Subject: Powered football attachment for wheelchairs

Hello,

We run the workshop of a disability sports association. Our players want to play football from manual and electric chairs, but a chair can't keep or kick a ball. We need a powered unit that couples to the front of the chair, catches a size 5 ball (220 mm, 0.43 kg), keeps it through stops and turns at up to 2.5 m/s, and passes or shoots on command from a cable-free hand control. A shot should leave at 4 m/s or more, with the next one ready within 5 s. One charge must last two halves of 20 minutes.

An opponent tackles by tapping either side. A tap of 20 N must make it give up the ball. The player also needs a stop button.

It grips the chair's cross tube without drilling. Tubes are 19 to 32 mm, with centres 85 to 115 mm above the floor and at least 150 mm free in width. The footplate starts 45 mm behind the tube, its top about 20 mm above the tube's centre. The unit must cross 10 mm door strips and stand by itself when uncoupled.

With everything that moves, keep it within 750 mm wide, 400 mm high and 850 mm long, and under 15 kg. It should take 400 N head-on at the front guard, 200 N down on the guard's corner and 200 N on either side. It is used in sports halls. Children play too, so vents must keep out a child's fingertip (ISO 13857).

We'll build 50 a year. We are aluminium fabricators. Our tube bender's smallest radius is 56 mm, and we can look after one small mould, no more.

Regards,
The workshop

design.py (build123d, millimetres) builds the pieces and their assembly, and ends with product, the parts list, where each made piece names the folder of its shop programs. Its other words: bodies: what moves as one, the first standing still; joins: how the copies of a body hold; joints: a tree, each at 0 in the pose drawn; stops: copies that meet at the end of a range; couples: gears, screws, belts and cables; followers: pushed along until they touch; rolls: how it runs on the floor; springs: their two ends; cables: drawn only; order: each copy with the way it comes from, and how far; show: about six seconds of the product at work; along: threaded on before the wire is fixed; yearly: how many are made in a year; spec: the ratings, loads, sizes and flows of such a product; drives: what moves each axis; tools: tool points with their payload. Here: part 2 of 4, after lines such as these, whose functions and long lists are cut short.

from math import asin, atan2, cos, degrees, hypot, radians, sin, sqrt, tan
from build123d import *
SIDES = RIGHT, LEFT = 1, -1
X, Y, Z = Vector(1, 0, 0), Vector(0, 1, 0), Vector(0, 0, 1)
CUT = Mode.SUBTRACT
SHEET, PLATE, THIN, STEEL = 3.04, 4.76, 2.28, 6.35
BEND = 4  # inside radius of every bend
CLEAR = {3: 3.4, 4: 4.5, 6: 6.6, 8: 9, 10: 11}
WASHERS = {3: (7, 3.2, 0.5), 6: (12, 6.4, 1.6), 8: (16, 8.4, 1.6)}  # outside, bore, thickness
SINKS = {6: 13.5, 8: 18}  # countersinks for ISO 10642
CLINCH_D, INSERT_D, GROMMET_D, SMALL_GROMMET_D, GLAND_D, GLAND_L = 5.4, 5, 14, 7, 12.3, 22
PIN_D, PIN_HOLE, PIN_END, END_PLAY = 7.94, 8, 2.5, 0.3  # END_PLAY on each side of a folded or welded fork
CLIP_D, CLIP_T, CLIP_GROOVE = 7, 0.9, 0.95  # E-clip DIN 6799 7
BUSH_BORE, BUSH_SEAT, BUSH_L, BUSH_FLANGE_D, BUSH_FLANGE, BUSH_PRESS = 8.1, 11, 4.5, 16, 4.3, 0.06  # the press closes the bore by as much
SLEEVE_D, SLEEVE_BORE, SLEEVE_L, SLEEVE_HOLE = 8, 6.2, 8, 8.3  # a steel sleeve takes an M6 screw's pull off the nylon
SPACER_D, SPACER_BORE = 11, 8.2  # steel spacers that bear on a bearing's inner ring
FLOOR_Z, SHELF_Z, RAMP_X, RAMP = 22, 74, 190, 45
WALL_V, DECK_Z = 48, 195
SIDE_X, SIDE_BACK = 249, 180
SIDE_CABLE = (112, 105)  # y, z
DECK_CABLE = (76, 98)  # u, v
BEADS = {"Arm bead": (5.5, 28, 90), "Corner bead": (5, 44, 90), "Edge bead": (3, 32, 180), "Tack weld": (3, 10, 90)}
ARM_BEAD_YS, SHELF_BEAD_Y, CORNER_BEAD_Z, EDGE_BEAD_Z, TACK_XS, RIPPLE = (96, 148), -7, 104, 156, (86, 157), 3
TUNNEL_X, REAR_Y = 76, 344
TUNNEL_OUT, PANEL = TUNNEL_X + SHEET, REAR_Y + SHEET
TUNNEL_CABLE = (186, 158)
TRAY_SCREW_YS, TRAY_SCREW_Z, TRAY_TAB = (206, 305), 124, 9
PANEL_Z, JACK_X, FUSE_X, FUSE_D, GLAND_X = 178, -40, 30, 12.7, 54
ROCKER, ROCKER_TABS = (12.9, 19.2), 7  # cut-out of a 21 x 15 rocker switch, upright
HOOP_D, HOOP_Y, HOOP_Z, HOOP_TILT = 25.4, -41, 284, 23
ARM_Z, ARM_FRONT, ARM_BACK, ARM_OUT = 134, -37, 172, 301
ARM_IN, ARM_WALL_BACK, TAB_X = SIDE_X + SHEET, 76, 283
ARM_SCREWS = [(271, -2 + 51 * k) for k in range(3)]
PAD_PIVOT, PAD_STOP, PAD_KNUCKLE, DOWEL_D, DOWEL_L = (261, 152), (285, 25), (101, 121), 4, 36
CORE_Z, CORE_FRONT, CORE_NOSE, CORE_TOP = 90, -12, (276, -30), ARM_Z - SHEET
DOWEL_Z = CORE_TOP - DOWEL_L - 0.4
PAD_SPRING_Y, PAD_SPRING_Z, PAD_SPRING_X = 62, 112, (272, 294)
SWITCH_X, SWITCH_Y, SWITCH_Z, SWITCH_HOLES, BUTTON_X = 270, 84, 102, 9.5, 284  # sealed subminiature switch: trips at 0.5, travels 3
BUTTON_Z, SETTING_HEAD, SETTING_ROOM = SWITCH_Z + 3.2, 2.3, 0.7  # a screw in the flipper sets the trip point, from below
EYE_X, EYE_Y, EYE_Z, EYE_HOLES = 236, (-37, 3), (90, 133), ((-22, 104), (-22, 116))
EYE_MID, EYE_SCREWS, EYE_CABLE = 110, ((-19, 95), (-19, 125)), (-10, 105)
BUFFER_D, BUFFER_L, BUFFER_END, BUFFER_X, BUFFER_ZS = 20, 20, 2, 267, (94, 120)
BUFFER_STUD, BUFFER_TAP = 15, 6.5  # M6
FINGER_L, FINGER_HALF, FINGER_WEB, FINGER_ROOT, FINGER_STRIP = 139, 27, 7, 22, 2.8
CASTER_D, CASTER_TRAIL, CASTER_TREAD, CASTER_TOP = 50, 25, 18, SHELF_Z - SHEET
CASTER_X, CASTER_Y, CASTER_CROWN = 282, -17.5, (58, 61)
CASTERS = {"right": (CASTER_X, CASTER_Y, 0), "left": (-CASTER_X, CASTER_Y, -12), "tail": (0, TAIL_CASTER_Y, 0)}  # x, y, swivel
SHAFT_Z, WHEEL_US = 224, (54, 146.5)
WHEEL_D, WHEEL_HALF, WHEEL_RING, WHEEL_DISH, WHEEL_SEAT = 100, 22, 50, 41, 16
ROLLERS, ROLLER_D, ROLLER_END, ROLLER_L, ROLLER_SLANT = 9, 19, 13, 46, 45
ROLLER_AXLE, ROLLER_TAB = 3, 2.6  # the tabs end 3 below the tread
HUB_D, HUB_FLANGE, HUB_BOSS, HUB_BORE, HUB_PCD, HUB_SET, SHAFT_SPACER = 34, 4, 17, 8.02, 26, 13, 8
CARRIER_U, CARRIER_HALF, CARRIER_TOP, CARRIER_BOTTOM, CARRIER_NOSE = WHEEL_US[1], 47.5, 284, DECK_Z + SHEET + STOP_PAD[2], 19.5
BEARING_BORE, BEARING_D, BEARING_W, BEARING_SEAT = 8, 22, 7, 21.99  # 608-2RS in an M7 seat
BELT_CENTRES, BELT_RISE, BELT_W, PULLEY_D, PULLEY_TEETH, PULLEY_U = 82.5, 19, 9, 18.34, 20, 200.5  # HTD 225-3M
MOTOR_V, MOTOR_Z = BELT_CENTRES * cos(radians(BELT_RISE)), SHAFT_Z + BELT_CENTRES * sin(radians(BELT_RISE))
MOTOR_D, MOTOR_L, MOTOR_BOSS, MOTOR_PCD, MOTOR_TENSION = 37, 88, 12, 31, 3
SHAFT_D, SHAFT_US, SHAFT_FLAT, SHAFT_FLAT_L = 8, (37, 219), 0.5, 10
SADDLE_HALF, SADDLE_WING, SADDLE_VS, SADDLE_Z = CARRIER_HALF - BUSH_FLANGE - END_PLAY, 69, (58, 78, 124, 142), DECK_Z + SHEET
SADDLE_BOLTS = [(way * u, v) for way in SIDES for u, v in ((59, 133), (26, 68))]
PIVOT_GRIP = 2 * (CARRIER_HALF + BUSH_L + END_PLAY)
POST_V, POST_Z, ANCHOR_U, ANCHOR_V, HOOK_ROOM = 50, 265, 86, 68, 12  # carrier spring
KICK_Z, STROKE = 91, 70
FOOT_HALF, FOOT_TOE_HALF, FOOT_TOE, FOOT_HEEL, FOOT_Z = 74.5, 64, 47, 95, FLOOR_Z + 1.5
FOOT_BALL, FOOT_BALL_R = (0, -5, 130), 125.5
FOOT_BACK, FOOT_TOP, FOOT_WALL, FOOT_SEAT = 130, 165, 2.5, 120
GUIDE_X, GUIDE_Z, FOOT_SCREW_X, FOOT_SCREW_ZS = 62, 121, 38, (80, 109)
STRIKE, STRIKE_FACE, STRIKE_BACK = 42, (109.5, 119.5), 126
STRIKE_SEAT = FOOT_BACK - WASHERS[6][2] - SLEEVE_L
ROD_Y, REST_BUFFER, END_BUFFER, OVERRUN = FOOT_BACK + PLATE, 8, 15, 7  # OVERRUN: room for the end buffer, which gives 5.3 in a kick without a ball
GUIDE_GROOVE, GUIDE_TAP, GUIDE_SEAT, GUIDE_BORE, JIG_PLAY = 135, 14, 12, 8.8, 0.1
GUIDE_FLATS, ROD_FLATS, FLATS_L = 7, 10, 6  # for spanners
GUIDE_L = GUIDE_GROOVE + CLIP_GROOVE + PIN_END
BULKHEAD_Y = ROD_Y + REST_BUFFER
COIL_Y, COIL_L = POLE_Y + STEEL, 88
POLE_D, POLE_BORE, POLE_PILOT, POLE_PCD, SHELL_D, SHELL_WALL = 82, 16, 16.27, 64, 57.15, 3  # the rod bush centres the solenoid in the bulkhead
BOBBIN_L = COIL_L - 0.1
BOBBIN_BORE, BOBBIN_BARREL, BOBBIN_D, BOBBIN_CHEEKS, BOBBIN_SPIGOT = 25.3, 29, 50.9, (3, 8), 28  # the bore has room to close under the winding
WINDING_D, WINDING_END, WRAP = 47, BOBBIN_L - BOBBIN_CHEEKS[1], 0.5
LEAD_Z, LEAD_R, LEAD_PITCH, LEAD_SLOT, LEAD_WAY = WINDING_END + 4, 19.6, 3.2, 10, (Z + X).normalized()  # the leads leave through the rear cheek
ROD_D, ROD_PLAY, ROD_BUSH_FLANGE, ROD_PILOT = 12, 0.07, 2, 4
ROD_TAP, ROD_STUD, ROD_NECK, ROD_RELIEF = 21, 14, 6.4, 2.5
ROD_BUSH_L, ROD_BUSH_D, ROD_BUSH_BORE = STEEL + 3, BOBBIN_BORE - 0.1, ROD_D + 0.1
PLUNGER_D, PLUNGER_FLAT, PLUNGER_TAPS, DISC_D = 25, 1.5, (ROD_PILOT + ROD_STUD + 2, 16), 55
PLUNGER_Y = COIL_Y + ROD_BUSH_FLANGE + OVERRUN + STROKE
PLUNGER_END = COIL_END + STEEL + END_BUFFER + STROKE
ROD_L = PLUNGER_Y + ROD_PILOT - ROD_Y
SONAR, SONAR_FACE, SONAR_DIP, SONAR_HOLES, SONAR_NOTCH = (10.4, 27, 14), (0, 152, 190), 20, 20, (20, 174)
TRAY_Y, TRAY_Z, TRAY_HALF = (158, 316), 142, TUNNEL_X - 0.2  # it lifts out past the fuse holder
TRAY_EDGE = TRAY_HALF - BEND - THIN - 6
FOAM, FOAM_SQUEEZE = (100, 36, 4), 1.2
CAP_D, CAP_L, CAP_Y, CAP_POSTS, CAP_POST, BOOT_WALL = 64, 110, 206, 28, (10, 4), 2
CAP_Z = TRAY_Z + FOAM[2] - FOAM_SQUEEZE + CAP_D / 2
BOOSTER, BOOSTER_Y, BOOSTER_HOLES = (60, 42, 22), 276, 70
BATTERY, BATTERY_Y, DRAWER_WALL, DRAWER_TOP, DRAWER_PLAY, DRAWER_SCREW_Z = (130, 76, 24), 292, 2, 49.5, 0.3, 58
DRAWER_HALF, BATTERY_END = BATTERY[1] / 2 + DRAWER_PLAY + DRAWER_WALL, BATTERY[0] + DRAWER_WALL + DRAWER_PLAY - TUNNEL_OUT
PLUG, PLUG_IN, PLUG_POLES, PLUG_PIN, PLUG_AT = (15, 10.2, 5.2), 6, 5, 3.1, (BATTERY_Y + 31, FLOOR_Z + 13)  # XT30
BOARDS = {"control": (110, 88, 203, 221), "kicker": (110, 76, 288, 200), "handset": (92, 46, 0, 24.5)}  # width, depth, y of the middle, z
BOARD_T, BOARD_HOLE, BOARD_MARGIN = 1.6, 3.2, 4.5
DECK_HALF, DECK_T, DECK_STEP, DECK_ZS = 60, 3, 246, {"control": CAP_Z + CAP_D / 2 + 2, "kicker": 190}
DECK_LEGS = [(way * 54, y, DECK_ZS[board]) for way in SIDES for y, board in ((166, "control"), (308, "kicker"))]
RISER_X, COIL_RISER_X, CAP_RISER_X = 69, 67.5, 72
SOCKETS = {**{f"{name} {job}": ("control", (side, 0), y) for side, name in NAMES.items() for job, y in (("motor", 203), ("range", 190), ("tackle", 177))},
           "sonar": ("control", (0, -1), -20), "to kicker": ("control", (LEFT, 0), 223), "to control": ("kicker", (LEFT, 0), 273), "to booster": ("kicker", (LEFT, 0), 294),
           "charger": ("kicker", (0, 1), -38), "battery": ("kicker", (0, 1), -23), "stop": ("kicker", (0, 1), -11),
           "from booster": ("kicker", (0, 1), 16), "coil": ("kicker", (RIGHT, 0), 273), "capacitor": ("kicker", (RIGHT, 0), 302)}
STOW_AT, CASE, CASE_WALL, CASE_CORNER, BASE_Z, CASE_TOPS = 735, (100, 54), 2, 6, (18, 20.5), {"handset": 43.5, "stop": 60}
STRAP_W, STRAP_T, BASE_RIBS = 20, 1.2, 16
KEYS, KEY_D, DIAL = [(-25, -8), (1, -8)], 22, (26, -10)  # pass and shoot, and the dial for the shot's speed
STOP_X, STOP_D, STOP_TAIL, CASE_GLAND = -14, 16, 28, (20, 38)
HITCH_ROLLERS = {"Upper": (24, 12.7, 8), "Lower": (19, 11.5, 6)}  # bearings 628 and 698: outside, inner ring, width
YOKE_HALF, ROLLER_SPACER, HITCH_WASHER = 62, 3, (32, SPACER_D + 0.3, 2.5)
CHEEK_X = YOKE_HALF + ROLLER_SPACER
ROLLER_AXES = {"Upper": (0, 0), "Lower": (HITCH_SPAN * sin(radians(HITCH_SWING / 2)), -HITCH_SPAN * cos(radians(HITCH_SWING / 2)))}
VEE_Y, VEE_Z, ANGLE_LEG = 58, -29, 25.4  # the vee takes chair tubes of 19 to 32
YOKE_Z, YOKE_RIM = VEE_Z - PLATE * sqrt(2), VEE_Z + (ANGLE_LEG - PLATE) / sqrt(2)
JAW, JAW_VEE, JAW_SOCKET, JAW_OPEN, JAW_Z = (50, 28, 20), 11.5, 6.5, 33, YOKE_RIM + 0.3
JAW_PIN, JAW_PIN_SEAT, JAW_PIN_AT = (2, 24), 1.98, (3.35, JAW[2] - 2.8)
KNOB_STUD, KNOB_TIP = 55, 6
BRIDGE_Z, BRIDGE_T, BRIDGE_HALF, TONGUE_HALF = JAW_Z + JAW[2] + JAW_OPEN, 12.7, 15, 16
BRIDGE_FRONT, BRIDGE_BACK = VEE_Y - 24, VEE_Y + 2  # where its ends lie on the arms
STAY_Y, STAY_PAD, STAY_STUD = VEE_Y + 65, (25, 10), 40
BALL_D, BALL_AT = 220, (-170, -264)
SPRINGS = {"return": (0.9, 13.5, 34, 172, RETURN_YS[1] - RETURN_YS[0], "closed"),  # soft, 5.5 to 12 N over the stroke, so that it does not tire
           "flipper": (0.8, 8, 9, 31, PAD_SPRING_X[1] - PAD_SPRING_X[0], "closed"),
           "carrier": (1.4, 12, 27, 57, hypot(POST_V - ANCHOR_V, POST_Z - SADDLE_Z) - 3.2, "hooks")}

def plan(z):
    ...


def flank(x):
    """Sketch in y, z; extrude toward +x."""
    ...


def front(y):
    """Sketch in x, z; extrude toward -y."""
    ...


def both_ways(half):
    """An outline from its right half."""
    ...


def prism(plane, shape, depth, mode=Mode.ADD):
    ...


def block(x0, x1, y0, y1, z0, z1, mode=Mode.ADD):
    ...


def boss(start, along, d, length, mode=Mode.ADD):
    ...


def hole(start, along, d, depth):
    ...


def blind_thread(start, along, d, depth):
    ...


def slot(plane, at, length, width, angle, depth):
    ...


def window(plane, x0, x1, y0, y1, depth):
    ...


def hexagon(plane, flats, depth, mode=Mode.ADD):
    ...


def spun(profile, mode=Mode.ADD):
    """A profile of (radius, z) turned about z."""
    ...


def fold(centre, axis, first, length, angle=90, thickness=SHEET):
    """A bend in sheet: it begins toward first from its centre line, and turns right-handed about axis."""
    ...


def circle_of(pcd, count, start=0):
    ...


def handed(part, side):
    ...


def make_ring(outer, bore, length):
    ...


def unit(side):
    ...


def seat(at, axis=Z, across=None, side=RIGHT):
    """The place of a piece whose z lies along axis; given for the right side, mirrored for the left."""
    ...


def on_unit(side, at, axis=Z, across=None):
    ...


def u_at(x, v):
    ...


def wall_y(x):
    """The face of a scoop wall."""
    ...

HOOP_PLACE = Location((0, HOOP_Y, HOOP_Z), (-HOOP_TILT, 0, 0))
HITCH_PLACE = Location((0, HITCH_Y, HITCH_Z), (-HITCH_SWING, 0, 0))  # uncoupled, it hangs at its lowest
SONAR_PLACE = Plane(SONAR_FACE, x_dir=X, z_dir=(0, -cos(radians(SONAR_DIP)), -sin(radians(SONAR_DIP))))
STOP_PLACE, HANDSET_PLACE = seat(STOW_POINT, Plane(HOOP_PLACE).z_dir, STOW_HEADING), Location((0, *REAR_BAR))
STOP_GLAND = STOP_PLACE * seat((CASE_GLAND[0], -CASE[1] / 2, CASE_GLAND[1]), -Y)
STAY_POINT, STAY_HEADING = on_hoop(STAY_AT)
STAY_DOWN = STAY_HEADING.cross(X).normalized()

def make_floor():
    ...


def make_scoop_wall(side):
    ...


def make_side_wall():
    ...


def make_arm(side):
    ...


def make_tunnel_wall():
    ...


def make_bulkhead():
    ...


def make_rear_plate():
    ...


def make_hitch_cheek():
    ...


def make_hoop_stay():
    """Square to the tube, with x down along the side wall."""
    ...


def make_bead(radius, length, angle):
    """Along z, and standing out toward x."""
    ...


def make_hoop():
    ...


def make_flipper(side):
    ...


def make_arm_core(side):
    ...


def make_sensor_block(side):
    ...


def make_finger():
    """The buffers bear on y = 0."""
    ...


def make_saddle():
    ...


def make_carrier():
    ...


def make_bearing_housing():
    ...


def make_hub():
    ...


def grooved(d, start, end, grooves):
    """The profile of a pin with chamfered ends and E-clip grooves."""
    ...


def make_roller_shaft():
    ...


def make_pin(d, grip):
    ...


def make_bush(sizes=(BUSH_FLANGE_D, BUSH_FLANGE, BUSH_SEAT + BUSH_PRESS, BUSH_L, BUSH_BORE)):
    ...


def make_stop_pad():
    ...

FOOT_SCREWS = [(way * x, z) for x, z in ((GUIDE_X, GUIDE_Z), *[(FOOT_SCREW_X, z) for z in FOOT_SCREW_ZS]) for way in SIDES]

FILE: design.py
def make_foot():
    pocket = STRIKE / 2 + 1.5
    shape = lambda w: both_ways([(FOOT_TOE_HALF - w, FOOT_TOE + w), (FOOT_HALF - w, FOOT_HEEL), (FOOT_HALF - w, FOOT_BACK)])
    with BuildPart() as room:  # open at the back, with ribs and bosses
        prism(plan(FOOT_Z + FOOT_WALL), shape(FOOT_WALL), FOOT_TOP - FOOT_Z - 2 * FOOT_WALL)
        with Locations(FOOT_BALL):
            Sphere(FOOT_BALL_R + FOOT_WALL, mode=CUT)
        for way in SIDES:
            block(way * pocket, way * (pocket + 2), 0, FOOT_BACK, FOOT_Z, FOOT_TOP, CUT)
        block(-FOOT_HALF, FOOT_HALF, 0, FOOT_BACK, KICK_Z + pocket, KICK_Z + pocket + 2, CUT)
        block(-FOOT_HALF, FOOT_HALF, 0, FOOT_BACK, KICK_Z - pocket - 2, KICK_Z - pocket, CUT)
        block(-pocket, pocket, 0, FOOT_BACK, KICK_Z - pocket, KICK_Z + pocket, CUT)
        for x, z in FOOT_SCREWS:
            hole((x, FOOT_BACK, z), -Y, 16, 50)
    with BuildPart() as foot:
        prism(plan(FOOT_Z), shape(0), FOOT_TOP - FOOT_Z)
        with Locations(FOOT_BALL):
            Sphere(FOOT_BALL_R, mode=CUT)
        hole((*FOOT_BALL[:2], FOOT_Z), Z, 139, 5)  # blunts the lip
        add(room.part, mode=CUT)
        block(-pocket, pocket, 0, STRIKE_BACK, KICK_Z - pocket, KICK_Z + pocket, CUT)
        hole((0, FOOT_BACK, KICK_Z), -Y, SLEEVE_HOLE, 20)
        hole((0, FOOT_BACK, KICK_Z), -Y, 12.6, WASHERS[6][2])
        for x, z in FOOT_SCREWS:
            hole((x, FOOT_BACK, z), -Y, CLEAR[4], 20)
            hole((x, FOOT_SEAT, z), -Y, 11, 40)
    return foot.part


def make_strike_block():
    half = STRIKE / 2
    with BuildPart() as strike:
        prism(flank(-half), [(STRIKE_FACE[0], -half, 1), (STRIKE_BACK, -half), (STRIKE_BACK, half), (STRIKE_FACE[1], half, 1)], STRIKE)
        hole((0, STRIKE_BACK, 0), -Y, SLEEVE_HOLE, 20)
        hole((0, STRIKE_SEAT, 0), -Y, 12.6, 20)
    return strike.part


def make_foot_plate():
    with BuildPart() as plate:
        prism(front(PLATE), both_ways([(FOOT_SCREW_X + 4, KICK_Z - 28, 8), (GUIDE_X + 15, GUIDE_Z + 9, 7), (GUIDE_X - 14, GUIDE_Z + 9, 8), (20, KICK_Z + 28, 8)]), PLATE)
        hole((0, 0, KICK_Z), Y, 6 + JIG_PLAY, PLATE)
        for x, z in FOOT_SCREWS:
            hole((x, 0, z), Y, 4 + JIG_PLAY if z == GUIDE_Z else 4, PLATE)
    return plate.part


def spanner_flats(across):
    for way in SIDES:
        block(-across, across, way * across / 2, way * across, 0, FLATS_L, CUT)


def make_guide_rod():
    with BuildPart() as rod:
        spun(grooved(PIN_D, 0, GUIDE_L, [GUIDE_GROOVE]))
        blind_thread((0, 0, 0), Z, 4, GUIDE_TAP)
        spanner_flats(GUIDE_FLATS)
    return rod.part


def make_push_rod():
    relief, end = ROD_L + ROD_RELIEF, ROD_L + ROD_STUD
    with BuildPart() as rod:
        spun(grooved(ROD_D - ROD_PLAY, 0, ROD_L, []))
        spun([(0, ROD_L), (ROD_NECK / 2, ROD_L), (ROD_NECK / 2, relief), (4, relief), (4, end - 0.8), (3.2, end), (0, end)])
        blind_thread((0, 0, 0), Z, 6, ROD_TAP)
        spanner_flats(ROD_FLATS)
    return rod.part


def make_plunger():
    r, length = PLUNGER_D / 2, PLUNGER_END - PLUNGER_Y
    with BuildPart() as plunger:
        spun(grooved(PLUNGER_D, 0, length, []))
        hole((0, 0, 0), Z, ROD_D, ROD_PILOT)
        blind_thread((0, 0, 0), Z, 8, PLUNGER_TAPS[0])
        blind_thread((0, 0, length), -Z, 6, PLUNGER_TAPS[1])
        block(r - PLUNGER_FLAT, r, -r, r, 0, length, CUT)  # lets the air out of the bobbin
    return plunger.part


def make_stop_disc():
    with BuildPart() as disc:
        spun([(CLEAR[6] / 2, 0), (DISC_D / 2, 0), (DISC_D / 2, STEEL), (SINKS[6] / 2, STEEL), (CLEAR[6] / 2, STEEL - (SINKS[6] - CLEAR[6]) / 2)])
    return disc.part


POLE_THREADS = [(d, at) for d, start in ((4, 0), (6, 45)) for at in circle_of(POLE_PCD, 4, start)]


def make_pole_plate():
    with BuildPart() as plate:
        add(make_ring(POLE_D, POLE_BORE, STEEL))
        for d, at in POLE_THREADS:
            hole((*at, 0), Z, d, STEEL)
        for at in circle_of(POLE_D + 2, 8, 22.5):
            hole((*at, 0), Z, 16, STEEL)
    return plate.part


def make_end_plate():
    with BuildPart() as plate:
        prism(plan(0), [(*at, 8) for at in circle_of(POLE_PCD + 24, 4)], STEEL)
        hole((0, 0, 0), Z, BOBBIN_SPIGOT + 0.3, STEEL)
        for at in circle_of(POLE_PCD, 4):
            hole((*at, 0), Z, CLEAR[4], STEEL)
    return plate.part


def make_shell():
    with BuildPart() as shell:
        add(make_ring(SHELL_D, SHELL_D - 2 * SHELL_WALL, COIL_L))
        block(0, SHELL_D, -LEAD_SLOT / 2, LEAD_SLOT / 2, WINDING_END, COIL_L, CUT)  # open to the end, so that the winding slides in with its leads
    return shell.part


def lead_notch(width, start, depth, mode):
    """From the barrel out through the shell."""
    boss((LEAD_R, 0, start), Z, width, depth, mode)
    block(LEAD_R, SHELL_D / 2 + 5, -width / 2, width / 2, start, start + depth, mode)


def make_bobbin():
    r, barrel, end = BOBBIN_D / 2, BOBBIN_BARREL / 2, BOBBIN_L
    with BuildPart() as bobbin:
        spun([(BOBBIN_BORE / 2, 0), (r, 0), (r, BOBBIN_CHEEKS[0]), (barrel, BOBBIN_CHEEKS[0]), (barrel, WINDING_END), (r, WINDING_END), (r, end),
              (BOBBIN_SPIGOT / 2, end), (BOBBIN_SPIGOT / 2, end + STEEL), (BOBBIN_BORE / 2, end + STEEL)])
        lead_notch(LEAD_SLOT, WINDING_END, BOBBIN_CHEEKS[1], CUT)
    return bobbin.part


def make_lead_guide():  # the leads' joints are potted in it, and it lines their way through the steel
    wrap = WINDING_D / 2 + WRAP
    with BuildPart() as guide:
        lead_notch(LEAD_SLOT - 0.3, WINDING_END + 0.1, BOBBIN_CHEEKS[1] - 0.2, Mode.ADD)
        block(wrap + 0.2, wrap + 1.3, -2.5, 2.5, WINDING_END - 5, WINDING_END + 1)  # a tab under the shell keeps it in
        block(LEAD_R - 1.5, SHELL_D, -LEAD_PITCH, LEAD_PITCH, LEAD_Z - LEAD_PITCH / 2, LEAD_Z + LEAD_PITCH / 2, CUT)
        block(LEAD_R - 1.5, LEAD_R + 3, -LEAD_PITCH, LEAD_PITCH, WINDING_END, LEAD_Z, CUT)
    return guide.part


def make_guide_bush():
    return make_bush((BUSH_FLANGE_D, BUSH_FLANGE, GUIDE_SEAT + BUSH_PRESS, BUSH_L, GUIDE_BORE))


def make_rod_bush():
    return make_bush((ROD_BUSH_D, ROD_BUSH_FLANGE, POLE_BORE + BUSH_PRESS, ROD_BUSH_L, ROD_BUSH_BORE))


def make_rest_buffer():  # 80 Shore A
    return make_ring(50, 18, REST_BUFFER)


def make_end_buffer():  # 80 Shore A
    return make_ring(DISC_D, PLUNGER_D + 4, END_BUFFER)


def make_spring(kind):
    wire, outer, _, _, fitted, _ = SPRINGS[kind]
    return make_ring(outer, outer - 2 * wire, fitted)


# ---- Electrics

def board_holes(board):
    width, depth = BOARDS[board][:2]
    return [(x * (width / 2 - BOARD_MARGIN), y * (depth / 2 - BOARD_MARGIN)) for x in SIDES for y in SIDES]


BOARD_SCREWS = [(x, BOARDS[board][2] + y, BOARDS[board][3]) for board in DECK_ZS for x, y in board_holes(board)]
SONAR_SCREWS = [SONAR_PLACE.from_local_coords((-SONAR[0] / 2, way * SONAR_HOLES / 2, -SONAR[2] + 3.5)) for way in SIDES]


def make_board(board):
    with BuildPart() as pcb:
        block(-BOARDS[board][0] / 2, BOARDS[board][0] / 2, -BOARDS[board][1] / 2, BOARDS[board][1] / 2, 0, BOARD_T)
        for at in board_holes(board):
            hole((*at, 0), Z, BOARD_HOLE, BOARD_T)
        for way in SIDES * (board == "handset"):  # for the dial's lugs
            hole((DIAL[0], DIAL[1] + way * 4.4, 0), Z, 2.2, BOARD_T)
    return pcb.part


def make_tray():
    root, crest = TRAY_HALF - BEND - THIN, TRAY_Z - BEND - THIN
    with BuildPart() as tray:
        prism(plan(TRAY_Z - THIN), [(0, TRAY_Y[0]), (TRAY_EDGE, TRAY_Y[0], 5), (TRAY_EDGE, TRAY_Y[1], 5), (0, TRAY_Y[1])], THIN)
        for y in TRAY_SCREW_YS:
            near, far, low = y - TRAY_TAB, y + TRAY_TAB, TRAY_SCREW_Z - TRAY_TAB
            block(0, root, near, far, TRAY_Z - THIN, TRAY_Z)
            fold((root, near, crest), Y, Z, 2 * TRAY_TAB, thickness=THIN)
            prism(flank(TRAY_HALF - THIN), [(near, crest), (far, crest), (far, low, 4), (near, low, 4)], THIN)
            hole((TRAY_HALF, y, TRAY_SCREW_Z), -X, CLINCH_D, THIN)
        hole((BOOSTER_HOLES / 2, BOOSTER_Y, TRAY_Z), -Z, CLEAR[4], THIN)
        mirror(about=Plane.YZ)
        for x, y, _ in DECK_LEGS:
            hole((x, y, TRAY_Z), -Z, CLEAR[4], THIN)
        for y0, y1 in ((CAP_Y - 40, CAP_Y - 22), (CAP_Y + 22, BOOSTER_Y - 24)):
            window(plan(TRAY_Z - THIN), -44, 44, y0, y1, THIN)
    return tray.part


def make_board_deck():
    (high, low), coil_y, tail = DECK_ZS.values(), SOCKETS["coil"][2], BOARDS["kicker"][2] + BOARDS["kicker"][1] / 2
    with BuildPart() as deck:
        prism(plan(high), both_ways([(DECK_HALF, TRAY_Y[0] + 1, 6), (DECK_HALF, DECK_STEP + DECK_T)]), DECK_T)
        block(-DECK_HALF, DECK_HALF, DECK_STEP, DECK_STEP + DECK_T, low, high)
        prism(plan(low), both_ways([(DECK_HALF, DECK_STEP), (DECK_HALF, tail, 4)]), DECK_T)
        for x in (-35, 35):  # saddles press the capacitor on its pad
            block(x - 2, x + 2, CAP_Y - 33, DECK_STEP, CAP_Z + 8, high)
        hole((-CAP_L / 2, CAP_Y, CAP_Z), X, CAP_D, CAP_L)
        for way in SIDES:  # end stops for the capacitor
            block(way * (CAP_L / 2 + 0.4), way * (CAP_L / 2 + 3), CAP_Y - 10, CAP_Y + 10, high - 12, high)
        for x, y, z in DECK_LEGS:
            boss((x, y, TRAY_Z), Z, 11, z - TRAY_Z)
            hole((x, y, TRAY_Z), Z, 3.1, 15)
        for x, y, z in BOARD_SCREWS:
            boss((x, y, z), -Z, 7, 8)
            hole((x, y, z), -Z, 2.3, 8.7)
        for x in (-21, 23):
            slot(plan(high), (x, CAP_Y - 2), 66, 18, 90, DECK_T)
        # a tab holds the ultrasonic sensor
        top, bottom = SONAR_SCREWS
        prism(flank(SONAR[0] / 2), [(bottom.Y - 5, bottom.Z - 6, 4), (bottom.Y + 6, bottom.Z - 4, 4), (bottom.Y + 4, high), (TRAY_Y[0] + 1, high), (top.Y - 6, top.Z + 3, 4)], 8)
        for at in SONAR_SCREWS:
            hole(at, X, 2.3, SONAR[0] + 8)
        # a channel keeps the coil's leads off the tray's edge
        block(DECK_HALF, TRAY_EDGE + 2, coil_y - 7.5, coil_y + 7.5, low, low + DECK_T)
        block(TRAY_EDGE + 0.3, COIL_RISER_X + 2, coil_y - 7.5, coil_y + 7.5, TRAY_Z - THIN - 2, low + DECK_T)
        block(COIL_RISER_X - 1.7, COIL_RISER_X + 2, coil_y - 5.5, coil_y + 5.5, TRAY_Z - THIN - 2, low + DECK_T, CUT)
    return deck.part


def make_battery_drawer():
    inner = DRAWER_HALF - DRAWER_WALL
    with BuildPart() as drawer:
        block(-TUNNEL_OUT, TUNNEL_OUT, -DRAWER_HALF, DRAWER_HALF, FLOOR_Z, DRAWER_TOP)
        chamfer(drawer.faces().sort_by(Axis.X)[0].edges(), 1)
        block(DRAWER_WALL - TUNNEL_OUT, TUNNEL_OUT, -inner, inner, FLOOR_Z + DRAWER_WALL, DRAWER_TOP, CUT)
        prism(flank(TUNNEL_OUT), both_ways([(DRAWER_HALF + 4, FLOOR_Z), (DRAWER_HALF + 4, DRAWER_TOP + 4, 3), (10, DRAWER_SCREW_Z + 10, 8)]), 3)
        hole((TUNNEL_OUT, 0, DRAWER_SCREW_Z), X, CLEAR[4], 3)
        block(TUNNEL_OUT + 3, TUNNEL_OUT + 11, -20, 20, FLOOR_Z + 12, FLOOR_Z + 15)  # a grip
    return drawer.part


def case_plan(inset=0):
    return both_ways([(CASE[0] / 2 - inset, way * (CASE[1] / 2 - inset), CASE_CORNER - inset) for way in (-1, 1)])

def make_case_base():
    (under, top), vee, seat_z = BASE_Z, HOOP_D / sqrt(2), BOARDS["handset"][3]
    with BuildPart() as base:
        prism(plan(under), case_plan(), top - under)
        for way in SIDES:  # two vees sit on the tube, and the strap passes through two slots
            prism(flank(way * BASE_RIBS - 1.5), both_ways([(0, vee), (vee - 6, 6), (vee - 3, 6), (vee, under + 1)]), 3)
            slot(plan(under), (0, way * (HOOP_D + STRAP_T) / 2), STRAP_W + 3, STRAP_T + 0.8, 0, top - under)
        for at in board_holes("handset"):
            boss((*at, top), Z, 7, seat_z - top)
            hole((*at, under), Z, BOARD_HOLE, seat_z - under)
    return base.part


def make_case(kind):
    top, foot = CASE_TOPS[kind], BOARDS["handset"][3] + BOARD_T * (kind == "handset")
    openings = [*[(at, KEY_D + 0.6) for at in KEYS], (DIAL, 6.6)] if kind == "handset" else [((STOP_X, 0), STOP_D + 0.3)]
    with BuildPart() as case:
        prism(plan(BASE_Z[1]), case_plan(), top - BASE_Z[1])
        fillet(case.faces().sort_by(Axis.Z)[-1].edges(), CASE_WALL)
        prism(plan(BASE_Z[1]), case_plan(CASE_WALL), top - BASE_Z[1] - CASE_WALL, CUT)
        for at in board_holes("handset"):
            boss((*at, foot), Z, 7, top - CASE_WALL - foot)
            hole((*at, foot), Z, 2.3, 11)
        for at, d in openings:
            hole((*at, top), -Z, d, CASE_WALL)
        if kind == "stop":
            hole((CASE_GLAND[0], -CASE[1] / 2, CASE_GLAND[1]), Y, GLAND_D, CASE_WALL)
    return case.part


def make_foam_pad():
    with BuildPart() as pad:
        block(-FOAM[0] / 2, FOAM[0] / 2, -FOAM[1] / 2, FOAM[1] / 2, 0, FOAM[2])
    return pad.part


# ---- Chair coupling

def make_hitch_arm(side):
    leg, (_, low) = ANGLE_LEG / sqrt(2), ROLLER_AXES["Lower"]
    throat, roof = VEE_Y - leg - 2, YOKE_RIM + JAW_OPEN + 1
    with BuildPart() as arm:
        prism(flank(0), [(-10, low - 12, 10), (VEE_Y + 12, low - 7, 8), (VEE_Y + leg + 6, YOKE_Z + leg - 10, 3), (VEE_Y + leg, YOKE_Z + leg), (VEE_Y, YOKE_Z), (throat, YOKE_Z + leg + 2),  # the mouth flares, to lead the tube in
                         (throat, roof, 10), (BRIDGE_BACK - 7, roof, 6), (BRIDGE_BACK, roof + 10, 3), (BRIDGE_BACK, BRIDGE_Z), (throat - 8, BRIDGE_Z, 6), (-14, 9, 12)], STEEL)
        for at in ROLLER_AXES.values():
            hole((0, *at), X, CLEAR[8], STEEL)
            with Locations(Plane((0, *at), z_dir=X)):  # flush heads clear the tail caster
                Cone(SINKS[8] / 2, CLEAR[8] / 2, (SINKS[8] - CLEAR[8]) / 2, align=(Align.CENTER, Align.CENTER, Align.MIN), mode=CUT)
    return handed(arm.part, side)


def make_yoke():  # an angle, which lies corner down in the arms
    with BuildPart() as yoke:
        prism(flank(-YOKE_HALF), [(0, 0), (ANGLE_LEG, 0), (ANGLE_LEG, PLATE), (PLATE, PLATE), (PLATE, ANGLE_LEG), (0, ANGLE_LEG)], 2 * YOKE_HALF)
    return yoke.part


def make_bridge():
    with BuildPart() as bridge:
        prism(plan(0), both_ways([(YOKE_HALF, BRIDGE_FRONT, 3), (YOKE_HALF, BRIDGE_BACK, 3), (TONGUE_HALF + 2, VEE_Y + BRIDGE_HALF, 12), (TONGUE_HALF - 4, STAY_Y + 12, 10)]), BRIDGE_T)
        for y in (VEE_Y, STAY_Y):
            hole((0, y, 0), Z, 8, BRIDGE_T)
    return bridge.part


def make_jaw():  # it swivels on the knob's tip, right over the tube
    length, width, height = JAW
    with BuildPart() as jaw:
        prism(flank(-length / 2), both_ways([(0, JAW_VEE), (JAW_VEE, 0), (width / 2, 0), (width / 2, height)]), length)
        hole((0, 0, height), -Z, KNOB_TIP + 0.2, JAW_SOCKET)
        hole((JAW_PIN_AT[0], -width / 2, JAW_PIN_AT[1]), Y, JAW_PIN_SEAT, width)
    return jaw.part


def make_hitch_washer():
    return make_ring(*HITCH_WASHER)


# ---- Bought units

ROLLER_R = (WHEEL_D - ROLLER_D) / 2


def roller_planes(side):
    """Each roller's middle, with z along its axle and x outward; the lowest draws the ball toward the foot."""
    axle = Vector(0, -side * cos(radians(ROLLER_SLANT)), sin(radians(ROLLER_SLANT)))
    return [Plane(Rot(0, 0, 360 * k / ROLLERS) * Plane((ROLLER_R, 0, 0), x_dir=X, z_dir=axle).location) for k in range(ROLLERS)]


def make_wheel_frame(side):
    first, tab, end = roller_planes(side)[0], 1.5, ROLLER_L / 2 + 1
    with BuildPart() as petal:
        prism(first.offset(end), [(-7, -8), (ROLLER_TAB, -3.2, 2.8), (ROLLER_TAB, 3.2, 2.8), (-7, 8)], tab)
        root = [first.from_local_coords((-7, y, z)) for y in (-8, 8) for z in (end, end + tab)]
        turn = degrees(atan2(first.from_local_coords((0, 0, end)).Y, ROLLER_R))
        rim = [Vector(WHEEL_RING / 2 - 2.5, y, z).rotate(Axis.Z, turn) for y in (-7, 7) for z in (WHEEL_HALF - 4, WHEEL_HALF - 2)]
        ConvexPolyhedron(root + rim)
        hexagon(first.offset(end + tab), 4, 1.2)
    with BuildPart() as frame:
        half = [(SHAFT_D / 2 + 0.03, WHEEL_SEAT), (WHEEL_DISH / 2 - 2, WHEEL_SEAT), (WHEEL_DISH / 2, WHEEL_HALF), (WHEEL_RING / 2, WHEEL_HALF, 1)]
        spun(half + [(p[0], -p[1], *p[2:]) for p in reversed(half)])
        for way in SIDES:  # the side plates
            spun([(r, way * z) for r, z in ((WHEEL_RING / 2 - 1, WHEEL_HALF - 4.4), (WHEEL_RING / 2 + 6, WHEEL_HALF - 4.4), (WHEEL_RING / 2 + 6, WHEEL_HALF - 2.4), (WHEEL_RING / 2 - 1, WHEEL_HALF - 1.6))])
        add([Rot(0, 0, 360 * k / ROLLERS) * Rot(flip, 0, 0) * petal.part for k in range(ROLLERS) for flip in (0, 180)])
        for at in circle_of(HUB_PCD, 4, 45):
            for way in SIDES:
                hole((*at, way * WHEEL_SEAT), -way * Z, 3, 9)
    return frame.part


def make_wheel_rollers(side):  # the nine rollers of a bought wheel turn freely on their axles
    half, axle = ROLLER_L / 2, ROLLER_AXLE / 2
    with BuildPart() as roller:
        with BuildSketch(Plane.XZ):
            with BuildLine():
                Polyline((ROLLER_END / 2, half), (axle, half), (axle, half + 1), (0, half + 1), (0, -half - 1), (axle, -half - 1), (axle, -half), (ROLLER_END / 2, -half))
                ThreePointArc((ROLLER_END / 2, -half), (ROLLER_D / 2, 0), (ROLLER_END / 2, half))
            make_face()
        revolve(axis=Axis.Z)
    with BuildPart() as rollers:
        add([plane.location * roller.part for plane in roller_planes(side)])
    return rollers.part


def make_motor_case():
    r = MOTOR_D / 2
    with BuildPart() as case:
        spun([(0, -MOTOR_L), (r - 2, -MOTOR_L), (r - 0.6, -MOTOR_L + 1.4), (r - 0.6, -26), (r, -26), (r, 0), (MOTOR_BOSS / 2, 0), (MOTOR_BOSS / 2, 3), (4.03, 3), (4.03, -12), (0, -12)])
        for at in circle_of(MOTOR_PCD, 4, 45):
            hole((*at, 0), -Z, 3, 7)
        for way in SIDES:
            block(way * 3, way * 3.6, -1.5, 1.5, -MOTOR_L - 4, -MOTOR_L)
    return case.part


def make_motor_shaft():
    with BuildPart() as shaft:
        boss((0, 0, -11.9), Z, SHAFT_D, 36.5)
        block(SHAFT_D / 2 - SHAFT_FLAT, SHAFT_D, -SHAFT_D, SHAFT_D, 8, 30, CUT)
    return shaft.part


def make_pulley():
    r, bore = PULLEY_D / 2, SHAFT_D / 2 + 0.01
    with BuildPart() as pulley:
        spun([(bore, 0), (11.5, 0), (11.5, 1), (r, 1), (r, 11), (11.5, 11), (11.5, 12), (8, 12), (8, 18), (bore, 18)])
        for at in circle_of(PULLEY_D - 0.4, PULLEY_TEETH):
            hole((*at, 1), Z, 1.9, 10)
        hole((0, 0, 15), X, 3, 10)
    return pulley.part


def make_belt():  # without its teeth
    with BuildPart() as belt:
        with BuildSketch(), Locations((BELT_CENTRES / 2, 0)):
            SlotCenterToCenter(BELT_CENTRES, PULLEY_D + 2.6)
            SlotCenterToCenter(BELT_CENTRES, PULLEY_D, mode=CUT)
        extrude(amount=BELT_W)
    return belt.part


def make_caster_head():
    low, high = CASTER_CROWN[0] - 0.1, CASTER_CROWN[1] + 0.1
    with BuildPart() as head:
        spun([(0, low - 4), (19, low - 4, 2), (19, low), (6, low), (6, high), (21.5, high), (21.5, high + 3.5, 2), (17.5, high + 5.5), (17.5, CASTER_TOP - 3), (20.5, CASTER_TOP - 3, 1), (20.5, CASTER_TOP),
              (5, CASTER_TOP), (5, CASTER_TOP + 15), (0, CASTER_TOP + 15)])
    return head.part


def make_caster_fork():
    r, cheek, (under, crown) = CASTER_D / 2, CASTER_TREAD + 3, CASTER_CROWN
    with BuildPart() as fork:
        for half, top, mode in ((cheek + 2, crown, Mode.ADD), (cheek, under, CUT)):
            with BuildSketch() as sketch, Locations((0, r)):
                SlotCenterToCenter(CASTER_D, 2 * half, rotation=90)
            prism(plan(0), sketch.sketch, top, mode)
        fillet(fork.faces().sort_by(Axis.Z)[-1].edges(), 2.5)
        prism(flank(-r), [(-r, crown), (16, crown), (39, crown - 5, 2), (CASTER_TRAIL + 11, r - 11, 9), (CASTER_TRAIL - 6, r - 11, 8), (-2, under - 6, 10), (-r, under - 3)], CASTER_D, Mode.INTERSECT)
        hole((0, 0, under), Z, 12.1, crown - under)
        boss((-cheek - 8, CASTER_TRAIL, r), X, 6, 2 * cheek + 16)
        for x in (cheek + 2, -cheek - 6.5):
            hexagon(Plane((x, CASTER_TRAIL, r), x_dir=Y, z_dir=X), 10, 4.5)
    return fork.part


def make_caster_wheels():
    r, gap, side = CASTER_D / 2, 1.5, CASTER_TREAD + 1.5
    with BuildPart() as wheels:
        half = [(3.05, side + 1.4), (7, side + 1.4), (7, side - 2), (r - 7, side - 2), (r - 6, side), (r, side, 3), (r, gap, 3), (7, gap)]
        spun(half + [(p[0], -p[1], *p[2:]) for p in reversed(half)])
    return wheels.part


def make_rubber_buffer():
    with BuildPart() as buffer:
        boss((0, 0, 0), Z, BUFFER_D, BUFFER_L - BUFFER_END)
        boss((0, 0, 0), -Z, 6, BUFFER_STUD)
        hole((0, 0, BUFFER_L), -Z, 10, BUFFER_TAP + 1)
    return buffer.part


def make_buffer_end():
    """The tapped steel cap that is bonded to a rubber buffer."""
    with BuildPart() as cap:
        boss((0, 0, BUFFER_L), -Z, BUFFER_D, BUFFER_END)
        boss((0, 0, BUFFER_L), -Z, 10, BUFFER_TAP + 1)
        hole((0, 0, BUFFER_L), -Z, 6, BUFFER_TAP)
    return cap.part


def make_switch_body():
    with BuildPart() as body:
        block(0, 10, -9.9, 9.9, -3.2, 3.2)
        hole((10, 0, 0), -X, 2.6, 5)
        for way in SIDES:
            hole((3, way * SWITCH_HOLES / 2, -3.2), Z, 2.35, 6.4)
            block(-3.5, 0, way * 7.5 - 0.3, way * 7.5 + 0.3, -1, 1)
    return body.part


def make_switch_button():
    with BuildPart() as button:
        boss((8, 0, 0), X, 2.5, BUTTON_X - SWITCH_X - 8)
    return button.part


def make_range_sensor():
    with BuildPart() as sensor:
        block(0, 4, -6, 14, -9.5, 9.5)
    return sensor.part


def make_sonar():
    wide, high, deep = SONAR
    with BuildPart() as sonar:
        block(-wide / 2, wide / 2, -high / 2, high / 2, -deep, 0)
        hole((0, 0, 0), -Z, 8, 0.5)
        for at in SONAR_SCREWS:
            hole(SONAR_PLACE.to_local_coords(at), X, 3.2, wide)
    return sonar.part


def make_coil():
    with BuildPart() as coil:
        spun([(BOBBIN_BARREL / 2, BOBBIN_CHEEKS[0]), (WINDING_D / 2, BOBBIN_CHEEKS[0]), (WINDING_D / 2, WINDING_END), (BOBBIN_BARREL / 2, WINDING_END)])
        for way in SIDES:  # the winding's two ends
            boss((LEAD_R, way * LEAD_PITCH / 2, WINDING_END), Z, 2, LEAD_Z + 1 - WINDING_END)
    return coil.part


def make_capacitor():
    with BuildPart() as can:
        boss((0, 0, -CAP_L / 2), Z, CAP_D, CAP_L)
        fillet(can.edges().filter_by(GeomType.CIRCLE), 2)
        for way in SIDES:
            boss((way * CAP_POSTS / 2, 0, CAP_L / 2), Z, *CAP_POST)
    return can.part


def make_terminal_boot():
    d, high, lead = 0.95 * CAP_POST[0], CAP_POST[1], 1.5  # it is stretched over the terminal
    with BuildPart() as boot:
        spun([(d / 2, 0), (d / 2 + BOOT_WALL, 0), (d / 2 + BOOT_WALL, high + BOOT_WALL, 1.5), (lead, high + BOOT_WALL), (lead, high), (d / 2, high)])
    return boot.part


def make_battery():
    with BuildPart() as pack:
        block(BATTERY_END - BATTERY[0], BATTERY_END, BATTERY_Y - BATTERY[1] / 2, BATTERY_Y + BATTERY[1] / 2, FLOOR_Z + DRAWER_WALL, FLOOR_Z + DRAWER_WALL + BATTERY[2])
        fillet(pack.edges().filter_by(Axis.Y), 5)
        with Locations((BATTERY_END - PLUG_IN, *PLUG_AT)):
            add(make_battery_plug(), mode=CUT)
        for way in SIDES:  # the sprung contacts
            boss((BATTERY_END, PLUG_AT[0] + way * PLUG_POLES / 2, PLUG_AT[1]), -X, PLUG_PIN + 0.06, PLUG_IN)
    return pack.part


def make_battery_plug():
    with BuildPart() as plug:
        prism(flank(0), both_ways([(PLUG[1] / 2, way * PLUG[2] / 2, 1.5) for way in (-1, 1)]), PLUG[0])
        for way in SIDES:
            hole((0, way * PLUG_POLES / 2, 0), X, PLUG_PIN, PLUG[0])
    return plug.part


def make_booster():
    with BuildPart() as booster:
        block(-BOOSTER[0] / 2, BOOSTER[0] / 2, -BOOSTER[1] / 2, BOOSTER[1] / 2, 0, BOOSTER[2])
        block(-BOOSTER_HOLES / 2 - 5, BOOSTER_HOLES / 2 + 5, -8, 8, 0, 2)
        for way in SIDES:
            hole((way * BOOSTER_HOLES / 2, 0, 0), Z, CLEAR[4], 2)
    return booster.part


def make_rocker_switch():
    with BuildPart() as switch:
        block(-10.5, 10.5, -7.5, 7.5, 0, 2)
        block(-9.5, 9.5, -6.35, 6.35, -11, 0)
        prism(front(5), [(-8.3, 2), (8.3, 2), (8.3, 5), (0, 3), (-8.3, 3)], 10)
        for x in (-ROCKER_TABS, 0, ROCKER_TABS):
            block(x - 0.4, x + 0.4, -2.4, 2.4, -17, -11)
        for way in SIDES:
            prism(front(3), [(way * 9.5, -SHEET - 0.05), (way * 10.1, -SHEET - 0.05), (way * 9.5, -7)], 6)
    return switch.part


def make_jack():
    with BuildPart() as jack:
        spun([(0, -13), (3.25, -13), (3.25, -8), (4, -8), (4, 0), (5, 0), (5, 2), (2.8, 2), (2.8, -7), (1, -7), (1, 1), (0, 1)])
    return jack.part


def make_fuse_holder():
    with BuildPart() as holder:
        spun([(0, -28), (3, -28), (3, -22), (5, -22), (5, -11), (6, -11), (6, 0), (7.5, 0), (7.5, 3), (6, 3), (6, 10), (0, 10)])
    return holder.part


def make_grommet(d, bore, flange):
    r, lip = d / 2, flange / 2
    with BuildPart() as grommet:
        spun([(bore / 2, -1.5), (lip - 1, -1.5), (lip, 0), (r, 0), (r, SHEET), (lip, SHEET), (lip - 1, SHEET + 1.5), (bore / 2, SHEET + 1.5)])
    return grommet.part


def make_star_knob():  # its stud ends in a necked thrust point
    tip, neck = KNOB_TIP / 2, JAW_PIN_AT[1] - JAW[2] + JAW_SOCKET
    with BuildPart() as knob:
        spun([(0, 0), (tip, 0), (tip, neck - 1.1), (2.25, neck - 1.1), (2.25, neck + 1.2), (tip, neck + 1.2), (tip, JAW_SOCKET + 0.5), (4, JAW_SOCKET + 0.5),
              (4, KNOB_STUD), (9, KNOB_STUD), (9, KNOB_STUD + 2), (25, KNOB_STUD + 5), (25, KNOB_STUD + 14, 4), (0, KNOB_STUD + 14)])
        for at in circle_of(60, 6):
            hole((*at, KNOB_STUD), Z, 20, 14)
    return knob.part


def make_stay_foot():
    with BuildPart() as foot:
        spun([(0, -STAY_PAD[1]), (STAY_PAD[0] / 2, -STAY_PAD[1], 1), (STAY_PAD[0] / 2, -4), (6, 0), (4, 0), (4, STAY_STUD), (0, STAY_STUD)])
    return foot.part


def make_thumb_screw():
    with BuildPart() as screw:
        spun([(0, -10), (2, -10), (2, 0), (4, 0), (4, 6), (8, 6), (8, 9.5), (0, 9.5)])
    return screw.part


def make_key():  # with its cap as one piece
    with BuildPart() as key:
        block(-6, 6, -6, 6, 0, 4)
        spun([(0, 4), (3, 4), (3, 13), (KEY_D / 2, 13), (KEY_D / 2, 21, 2), (0, 21)])
    return key.part


def make_dial():  # with its shaft as one piece
    with BuildPart() as dial:
        block(-5.5, 5.5, -4.9, 4.9, 0, 7)
        boss((0, 0, 7), Z, 6, 21)
    return dial.part


def make_stop_button():  # with its mushroom as one piece
    r = STOP_D / 2
    with BuildPart() as button:
        spun([(0, -STOP_TAIL), (r - 1, -STOP_TAIL), (r - 1, -12), (r, -12), (r, 0), (r + 3, 0), (r + 3, 8), (r, 8), (r, 13), (20, 13), (20, 22, 7), (0, 22)])
        for way in SIDES:
            block(-1.4, 1.4, way * 3, way * 3.6, -STOP_TAIL - 5, -STOP_TAIL)
    return button.part


def make_strap():
    r = HOOP_D / 2
    with BuildPart() as strap:
        for grow, mode in ((STRAP_T, Mode.ADD), (0, CUT)):
            boss((-STRAP_W / 2, 0, 0), X, 2 * (r + grow), STRAP_W, mode)
            block(-STRAP_W / 2, STRAP_W / 2, -r - grow, r + grow, 0, BASE_Z[1] + grow, mode)
    return strap.part


def make_gland():
    with BuildPart() as gland:
        spun([(0, -8), (6, -8), (6, 5.5), (8.3, 5.5), (8.3, 16), (6, GLAND_L), (0, GLAND_L)])
        hexagon(plan(0), 15, 3.5)
        hole((0, 0, -8), Z, 6.5, GLAND_L + 8)
    return gland.part


def make_ball():
    with BuildPart() as ball:
        Sphere(BALL_D / 2)
    return ball.part


# ---- Standard parts

HEADS = {"ISO4762": {3: (5.5, 3, 2.5), 4: (7, 4, 3), 6: (10, 6, 5)}, "ISO7380": {3: (5.7, 1.65, 2), 4: (7.6, 2.2, 2.5), 6: (10.5, 3.3, 4)}, "ISO7045": {4: (8, 3.1, 0)},
         "TAPPING": {2.2: (4.2, 1.8, 0), 2.9: (5.5, 2.4, 0), 3.9: (7.4, 3.2, 0)}}  # across, high, key


def make_screw(standard, d, length):
    with BuildPart() as screw:
        boss((0, 0, 0), -Z, d, length)
        if standard == "ISO4017":
            hexagon(plan(0), 10, 4)
        elif standard == "ISO4026":
            hexagon(plan(-d / 2), d / 2, d / 2, CUT)
        elif standard == "ISO10642":
            spun([(0, 0), (1.12 * d, 0), (d / 2, -0.62 * d), (0, -0.62 * d)])
            hexagon(plan(-0.4 * d), {6: 4, 8: 5}[d], 0.4 * d, CUT)
        else:
            across, high, key = HEADS[standard][d]
            r = across / 2
            spun([(0, 0), (r, 0), *{"ISO4762": [(r, high, 0.3)], "ISO7380": [(r, 0.15 * high), (0.8 * r, 0.62 * high), (0.45 * r, high)]}.get(standard, [(r, 0.45 * high), (0.85 * r, 0.8 * high), (0.6 * r, high)]), (0, high)])
            if key:
                hexagon(plan(high * 0.4), key, high, CUT)
            else:
                for x, y in ((r / 2, d / 9), (d / 9, r / 2)):
                    block(-x, x, -y, y, high * 0.4, high, CUT)
    return screw.part


def make_nut(d, flats, high, collar=0):
    with BuildPart() as nut:
        hexagon(plan(0), flats, high)
        if collar:
            boss((0, 0, high), Z, flats - 0.6, collar)
        hole((0, 0, 0), Z, d, high + collar)
    return nut.part


def make_clinch_nut():
    with BuildPart() as nut:
        spun([(2, -0.9), (CLINCH_D / 2, -0.9), (CLINCH_D / 2, 0), (3.95, 0), (3.95, 2), (2, 2)])
    return nut.part


def make_insert():
    with BuildPart() as insert:
        spun([(2, -8), (INSERT_D / 2, -8), (INSERT_D / 2, 0), (2, 0)])
    return insert.part


def make_clip():
    with BuildPart() as clip:
        add(make_ring(14, CLIP_D, CLIP_T))
        block(0, 7, -2.9, 2.9, 0, CLIP_T, CUT)
    return clip.part


def make_dowel(d, length):
    with BuildPart() as dowel:
        boss((0, 0, 0), Z, d, length)
        chamfer(dowel.edges().filter_by(GeomType.CIRCLE), d / 10)
    return dowel.part


def make_setting_screw():
    with BuildPart() as screw:
        boss((0, 0, 0), -Z, 2.9, 6.5)
        hexagon(plan(0), 5, SETTING_HEAD)
    return screw.part


# Fastenings: standard, diameter, length. The set screws, the push rod and all screws of the kicker, the motors, the hubs and the fingers go in with thread locker.
SCREWS = {"Arm screw": ("ISO7045", 4, 10), "Sensor screw": ("TAPPING", 2.9, 9.5), "Finger screw": ("ISO7380", 6, 12), "Switch screw": ("TAPPING", 2.2, 13),
          "Saddle bolt": ("ISO4017", 6, 16), "Housing screw": ("ISO7380", 3, 8), "Motor screw": ("ISO7380", 3, 8), "Hub screw": ("ISO4762", 3, 10),
          "Hub set screw": ("ISO4026", 4, 5), "Pulley set screw": ("ISO4026", 3, 4), "Spring post": ("ISO4762", 4, 25), "Cover screw": ("ISO7380", 4, 12),
          "Rear cover screw": ("ISO7380", 4, 8), "Tie bolt": ("ISO4762", 4, 100), "Solenoid screw": ("ISO7380", 6, 12), "Plunger screw": ("ISO10642", 6, 20),
          "Strike screw": ("ISO7380", 6, 30), "Guide screw": ("ISO4762", 4, 25), "Foot screw": ("ISO4762", 4, 16), "Tray screw": ("ISO7380", 4, 8),
          "Booster screw": ("ISO7380", 4, 10), "Deck screw": ("TAPPING", 3.9, 13), "Board screw": ("TAPPING", 2.9, 9.5), "Sonar screw": ("TAPPING", 2.9, 16),
          "Case screw": ("TAPPING", 2.9, 16), "Roller screw": ("ISO10642", 8, 30)}

if __name__ == "__main__":
    screw = {name: make_screw(*size) for name, size in SCREWS.items()}
    nut_4, lock_nut_4, lock_nut_6, lock_nut_10, nut_12 = make_nut(4, 7, 3.2), make_nut(4, 7, 3.2, 1.8), make_nut(6, 10, 5.2, 1.8), make_nut(10, 16, 8.4, 3), make_nut(12, 18, 6)
    clinch, insert, clip, bush, stop_pad, dowel = make_clinch_nut(), make_insert(), make_clip(), make_bush(), make_stop_pad(), make_dowel(DOWEL_D, DOWEL_L)
    grommet, small_grommet, washer = make_grommet(GROMMET_D, 10.5, 17), make_grommet(SMALL_GROMMET_D, 4.5, 9), {d: make_ring(*size) for d, size in WASHERS.items()}
    side_wall, tunnel_wall, finger, buffer, sensor = make_side_wall(), make_tunnel_wall(), make_finger(), make_rubber_buffer(), make_range_sensor()
    switch_body, switch_button, flipper_spring = make_switch_body(), make_switch_button(), make_spring("flipper")
    caster_head, caster_fork, caster_wheels, buffer_end = make_caster_head(), make_caster_fork(), make_caster_wheels(), make_buffer_end()
    saddle, carrier, housing, hub, shaft, pivot_pin = make_saddle(), make_carrier(), make_bearing_housing(), make_hub(), make_roller_shaft(), make_pin(PIN_D, PIVOT_GRIP)
    outer_ring, inner_ring = make_ring(BEARING_D, 12.6, BEARING_W), make_ring(12.5, BEARING_BORE, BEARING_W)
    motor_case, motor_shaft, pulley, belt, carrier_spring = make_motor_case(), make_motor_shaft(), make_pulley(), make_belt(), make_spring("carrier")
    frames, rollers = {s: make_wheel_frame(s) for s in SIDES}, {s: make_wheel_rollers(s) for s in SIDES}
    guide_rod, guide_bush, return_spring, setting_screw, boot = make_guide_rod(), make_guide_bush(), make_spring("return"), make_setting_screw(), make_terminal_boot()
    hitch_cheek, hitch_washer, hoop_stay, lock_nut_8 = make_hitch_cheek(), make_hitch_washer(), make_hoop_stay(), make_nut(8, 13, 6.8, 2.4)
    finger_sleeve, shaft_spacer, roller_spacer = make_ring(SLEEVE_D, SLEEVE_BORE, FINGER_WEB), make_ring(SPACER_D, SPACER_BORE, SHAFT_SPACER), make_ring(SPACER_D, SPACER_BORE, ROLLER_SPACER)
    rings = {name: (make_ring(outer, inner + 0.1, width), make_ring(inner, 8, width)) for name, (outer, inner, width) in HITCH_ROLLERS.items()}
    case_base, strap, key, gland, bead = make_case_base(), make_strap(), make_key(), make_gland(), {name: make_bead(*sizes) for name, sizes in BEADS.items()}

    casters = [Location((x, y, 0), (0, 0, swivel)) for x, y, swivel in CASTERS.values()]
    belt_line = Vector(0, MOTOR_V, MOTOR_Z - SHAFT_Z).normalized()
    cheeks = [(CARRIER_U + way * CARRIER_HALF, way * X) for way in (-1, 1)]  # inner face, and the way out through it
    pulleys = [(0, SHAFT_Z), (MOTOR_V, MOTOR_Z)]
    spring_line = Vector(0, POST_V - ANCHOR_V, POST_Z - SADDLE_Z).normalized()
    kick = lambda y, way=Y, x=0, z=0: seat((x, y, KICK_Z + z), way)
    winding, corner_y = seat((0, COIL_Y, KICK_Z), Y, LEAD_WAY), wall_y(SIDE_X - SHEET)
    on_roller = lambda s, name, x, way=X: HITCH_PLACE * seat((x, *ROLLER_AXES[name]), way, side=s)
    clamp = lambda z, y=VEE_Y: HITCH_PLACE * Location((0, y, z))
    cases, keys_z = (STOP_PLACE, HANDSET_PLACE), BOARDS["handset"][3] + BOARD_T
    glands = [(seat((GLAND_X, PANEL, PANEL_Z), Y), SHEET), (STOP_GLAND, CASE_WALL)]

    assembly = Compound(children=[
        Location() * make_floor(),  # Floor plate-1
        unit(RIGHT) * make_scoop_wall(RIGHT),  # Right scoop wall-1
        unit(LEFT) * make_scoop_wall(LEFT),  # Left scoop wall-1
        *[Location((x, 0, 0)) * side_wall for x in (SIDE_X - SHEET, -SIDE_X)],  # Side wall
        *[Location((x, 0, 0)) * tunnel_wall for x in (TUNNEL_X, -TUNNEL_OUT)],  # Tunnel wall
        Location() * make_arm(RIGHT),  # Right arm-1
        Location() * make_arm(LEFT),  # Left arm-1
        Location((0, BULKHEAD_Y, 0)) * make_bulkhead(),  # Bulkhead-1
        Location() * make_rear_plate(),  # Rear plate-1
        *[Location((x, 0, 0)) * hitch_cheek for x in (CHEEK_X, -CHEEK_X - STEEL)],  # Hitch cheek
        HOOP_PLACE * make_hoop(),  # Hoop-1
        *[seat(STAY_POINT, s * STAY_HEADING, STAY_DOWN, s) * hoop_stay for s in SIDES],  # Hoop stay
        *[seat((SIDE_X, y, z), Y, out, s) * bead["Arm bead"] for s in SIDES for y, z, out in (*[(y, ARM_Z, Z + X) for y in ARM_BEAD_YS], (SHELF_BEAD_Y, SHELF_Z, Z - X))],  # Arm bead
        *[seat((SIDE_X, corner_y, CORNER_BEAD_Z), Z, -X - Y, s) * bead["Corner bead"] for s in SIDES],  # Corner bead
        *[seat((SIDE_X - SHEET, corner_y, EDGE_BEAD_Z), Z, -Y, s) * bead["Edge bead"] for s in SIDES],  # Edge bead
        *[on_unit(s, (u_at(x, WALL_V), WALL_V, FLOOR_Z), X, Z - Y) * bead["Tack weld"] for s in SIDES for x in TACK_XS],  # Tack weld
        *[place * grommet for s in SIDES for place in (seat((SIDE_X - SHEET, *SIDE_CABLE), X, side=s), seat((TUNNEL_X, *TUNNEL_CABLE), X, side=s), on_unit(s, (*DECK_CABLE, DECK_Z - SHEET)))],  # Grommet
        *[seat((SIDE_X, *EYE_CABLE), X, side=s) * small_grommet for s in SIDES],  # Small grommet

        *[place * caster_head for place in casters],  # Caster head
        *[place * caster_fork for place in casters],  # Caster fork
        *[place * seat((0, CASTER_TRAIL, CASTER_D / 2), X) * caster_wheels for place in casters],  # Caster wheels
        *[Location((x, y, SHELF_Z)) * lock_nut_10 for x, y, _ in CASTERS.values()],  # Caster nut

        Location() * make_sensor_block(RIGHT),  # Right sensor block-1
        Location() * make_sensor_block(LEFT),  # Left sensor block-1
        *[seat((EYE_X + 2.5, EYE_HOLES[0][0], EYE_MID), s * Z, X, s) * sensor for s in SIDES],  # Range sensor
        *[seat((ARM_IN, *at), X, side=s) * screw["Sensor screw"] for s in SIDES for at in EYE_SCREWS],  # Sensor screw
        *[seat((BUFFER_X, ARM_FRONT, z), -Y, side=s) * buffer for s in SIDES for z in BUFFER_ZS],  # Rubber buffer
        *[seat((BUFFER_X, ARM_FRONT, z), -Y, side=s) * buffer_end for s in SIDES for z in BUFFER_ZS],  # Buffer cap
        *[seat((BUFFER_X, ARM_FRONT + SHEET, z), Y, side=s) * lock_nut_6 for s in SIDES for z in BUFFER_ZS],  # Buffer nut
        *[Location((s * BUFFER_X, ARM_FRONT - BUFFER_L, 0)) * finger for s in SIDES],  # Finger
        *[seat((BUFFER_X, ARM_FRONT - BUFFER_L, z), -Y, side=s) * finger_sleeve for s in SIDES for z in BUFFER_ZS],  # Finger sleeve
        *[seat((BUFFER_X, ARM_FRONT - BUFFER_L - FINGER_WEB, z), -Y, side=s) * screw["Finger screw"] for s in SIDES for z in BUFFER_ZS],  # Finger screw
        Location() * make_arm_core(RIGHT),  # Right arm core-1
        Location() * make_arm_core(LEFT),  # Left arm core-1
        Location() * make_flipper(RIGHT),  # Right flipper-1
        Location() * make_flipper(LEFT),  # Left flipper-1
        *[seat((*PAD_PIVOT, DOWEL_Z), side=s) * dowel for s in SIDES],  # Flipper pin
        *[seat((*PAD_STOP, DOWEL_Z), side=s) * dowel for s in SIDES],  # Flipper stop
        *[seat((PAD_SPRING_X[0], PAD_SPRING_Y, PAD_SPRING_Z), X, side=s) * flipper_spring for s in SIDES],  # Flipper spring
        *[seat((SWITCH_X, SWITCH_Y, BUTTON_Z), side=s) * switch_body for s in SIDES],  # Tackle switch
        *[seat((SWITCH_X, SWITCH_Y, BUTTON_Z), side=s) * switch_button for s in SIDES],  # Tackle switch button

        *[seat((BUTTON_X + SETTING_HEAD, SWITCH_Y, BUTTON_Z), -X, side=s) * setting_screw for s in SIDES],  # Setting screw
        *[seat((SWITCH_X + 3, SWITCH_Y + way * SWITCH_HOLES / 2, SWITCH_Z), -Z, side=s) * screw["Switch screw"] for s in SIDES for way in SIDES],  # Switch screw
        *[seat((*at, CORE_TOP), side=s) * insert for s in SIDES for at in ARM_SCREWS],  # Insert
        *[seat((*at, ARM_Z), side=s) * screw["Arm screw"] for s in SIDES for at in ARM_SCREWS],  # Arm screw

        *[unit(s) * Location((s * CARRIER_U, 0, 0)) * saddle for s in SIDES],  # Saddle
        *[on_unit(s, (CARRIER_U + u, v, SADDLE_Z)) * screw["Saddle bolt"] for s in SIDES for u, v in SADDLE_BOLTS],  # Saddle bolt
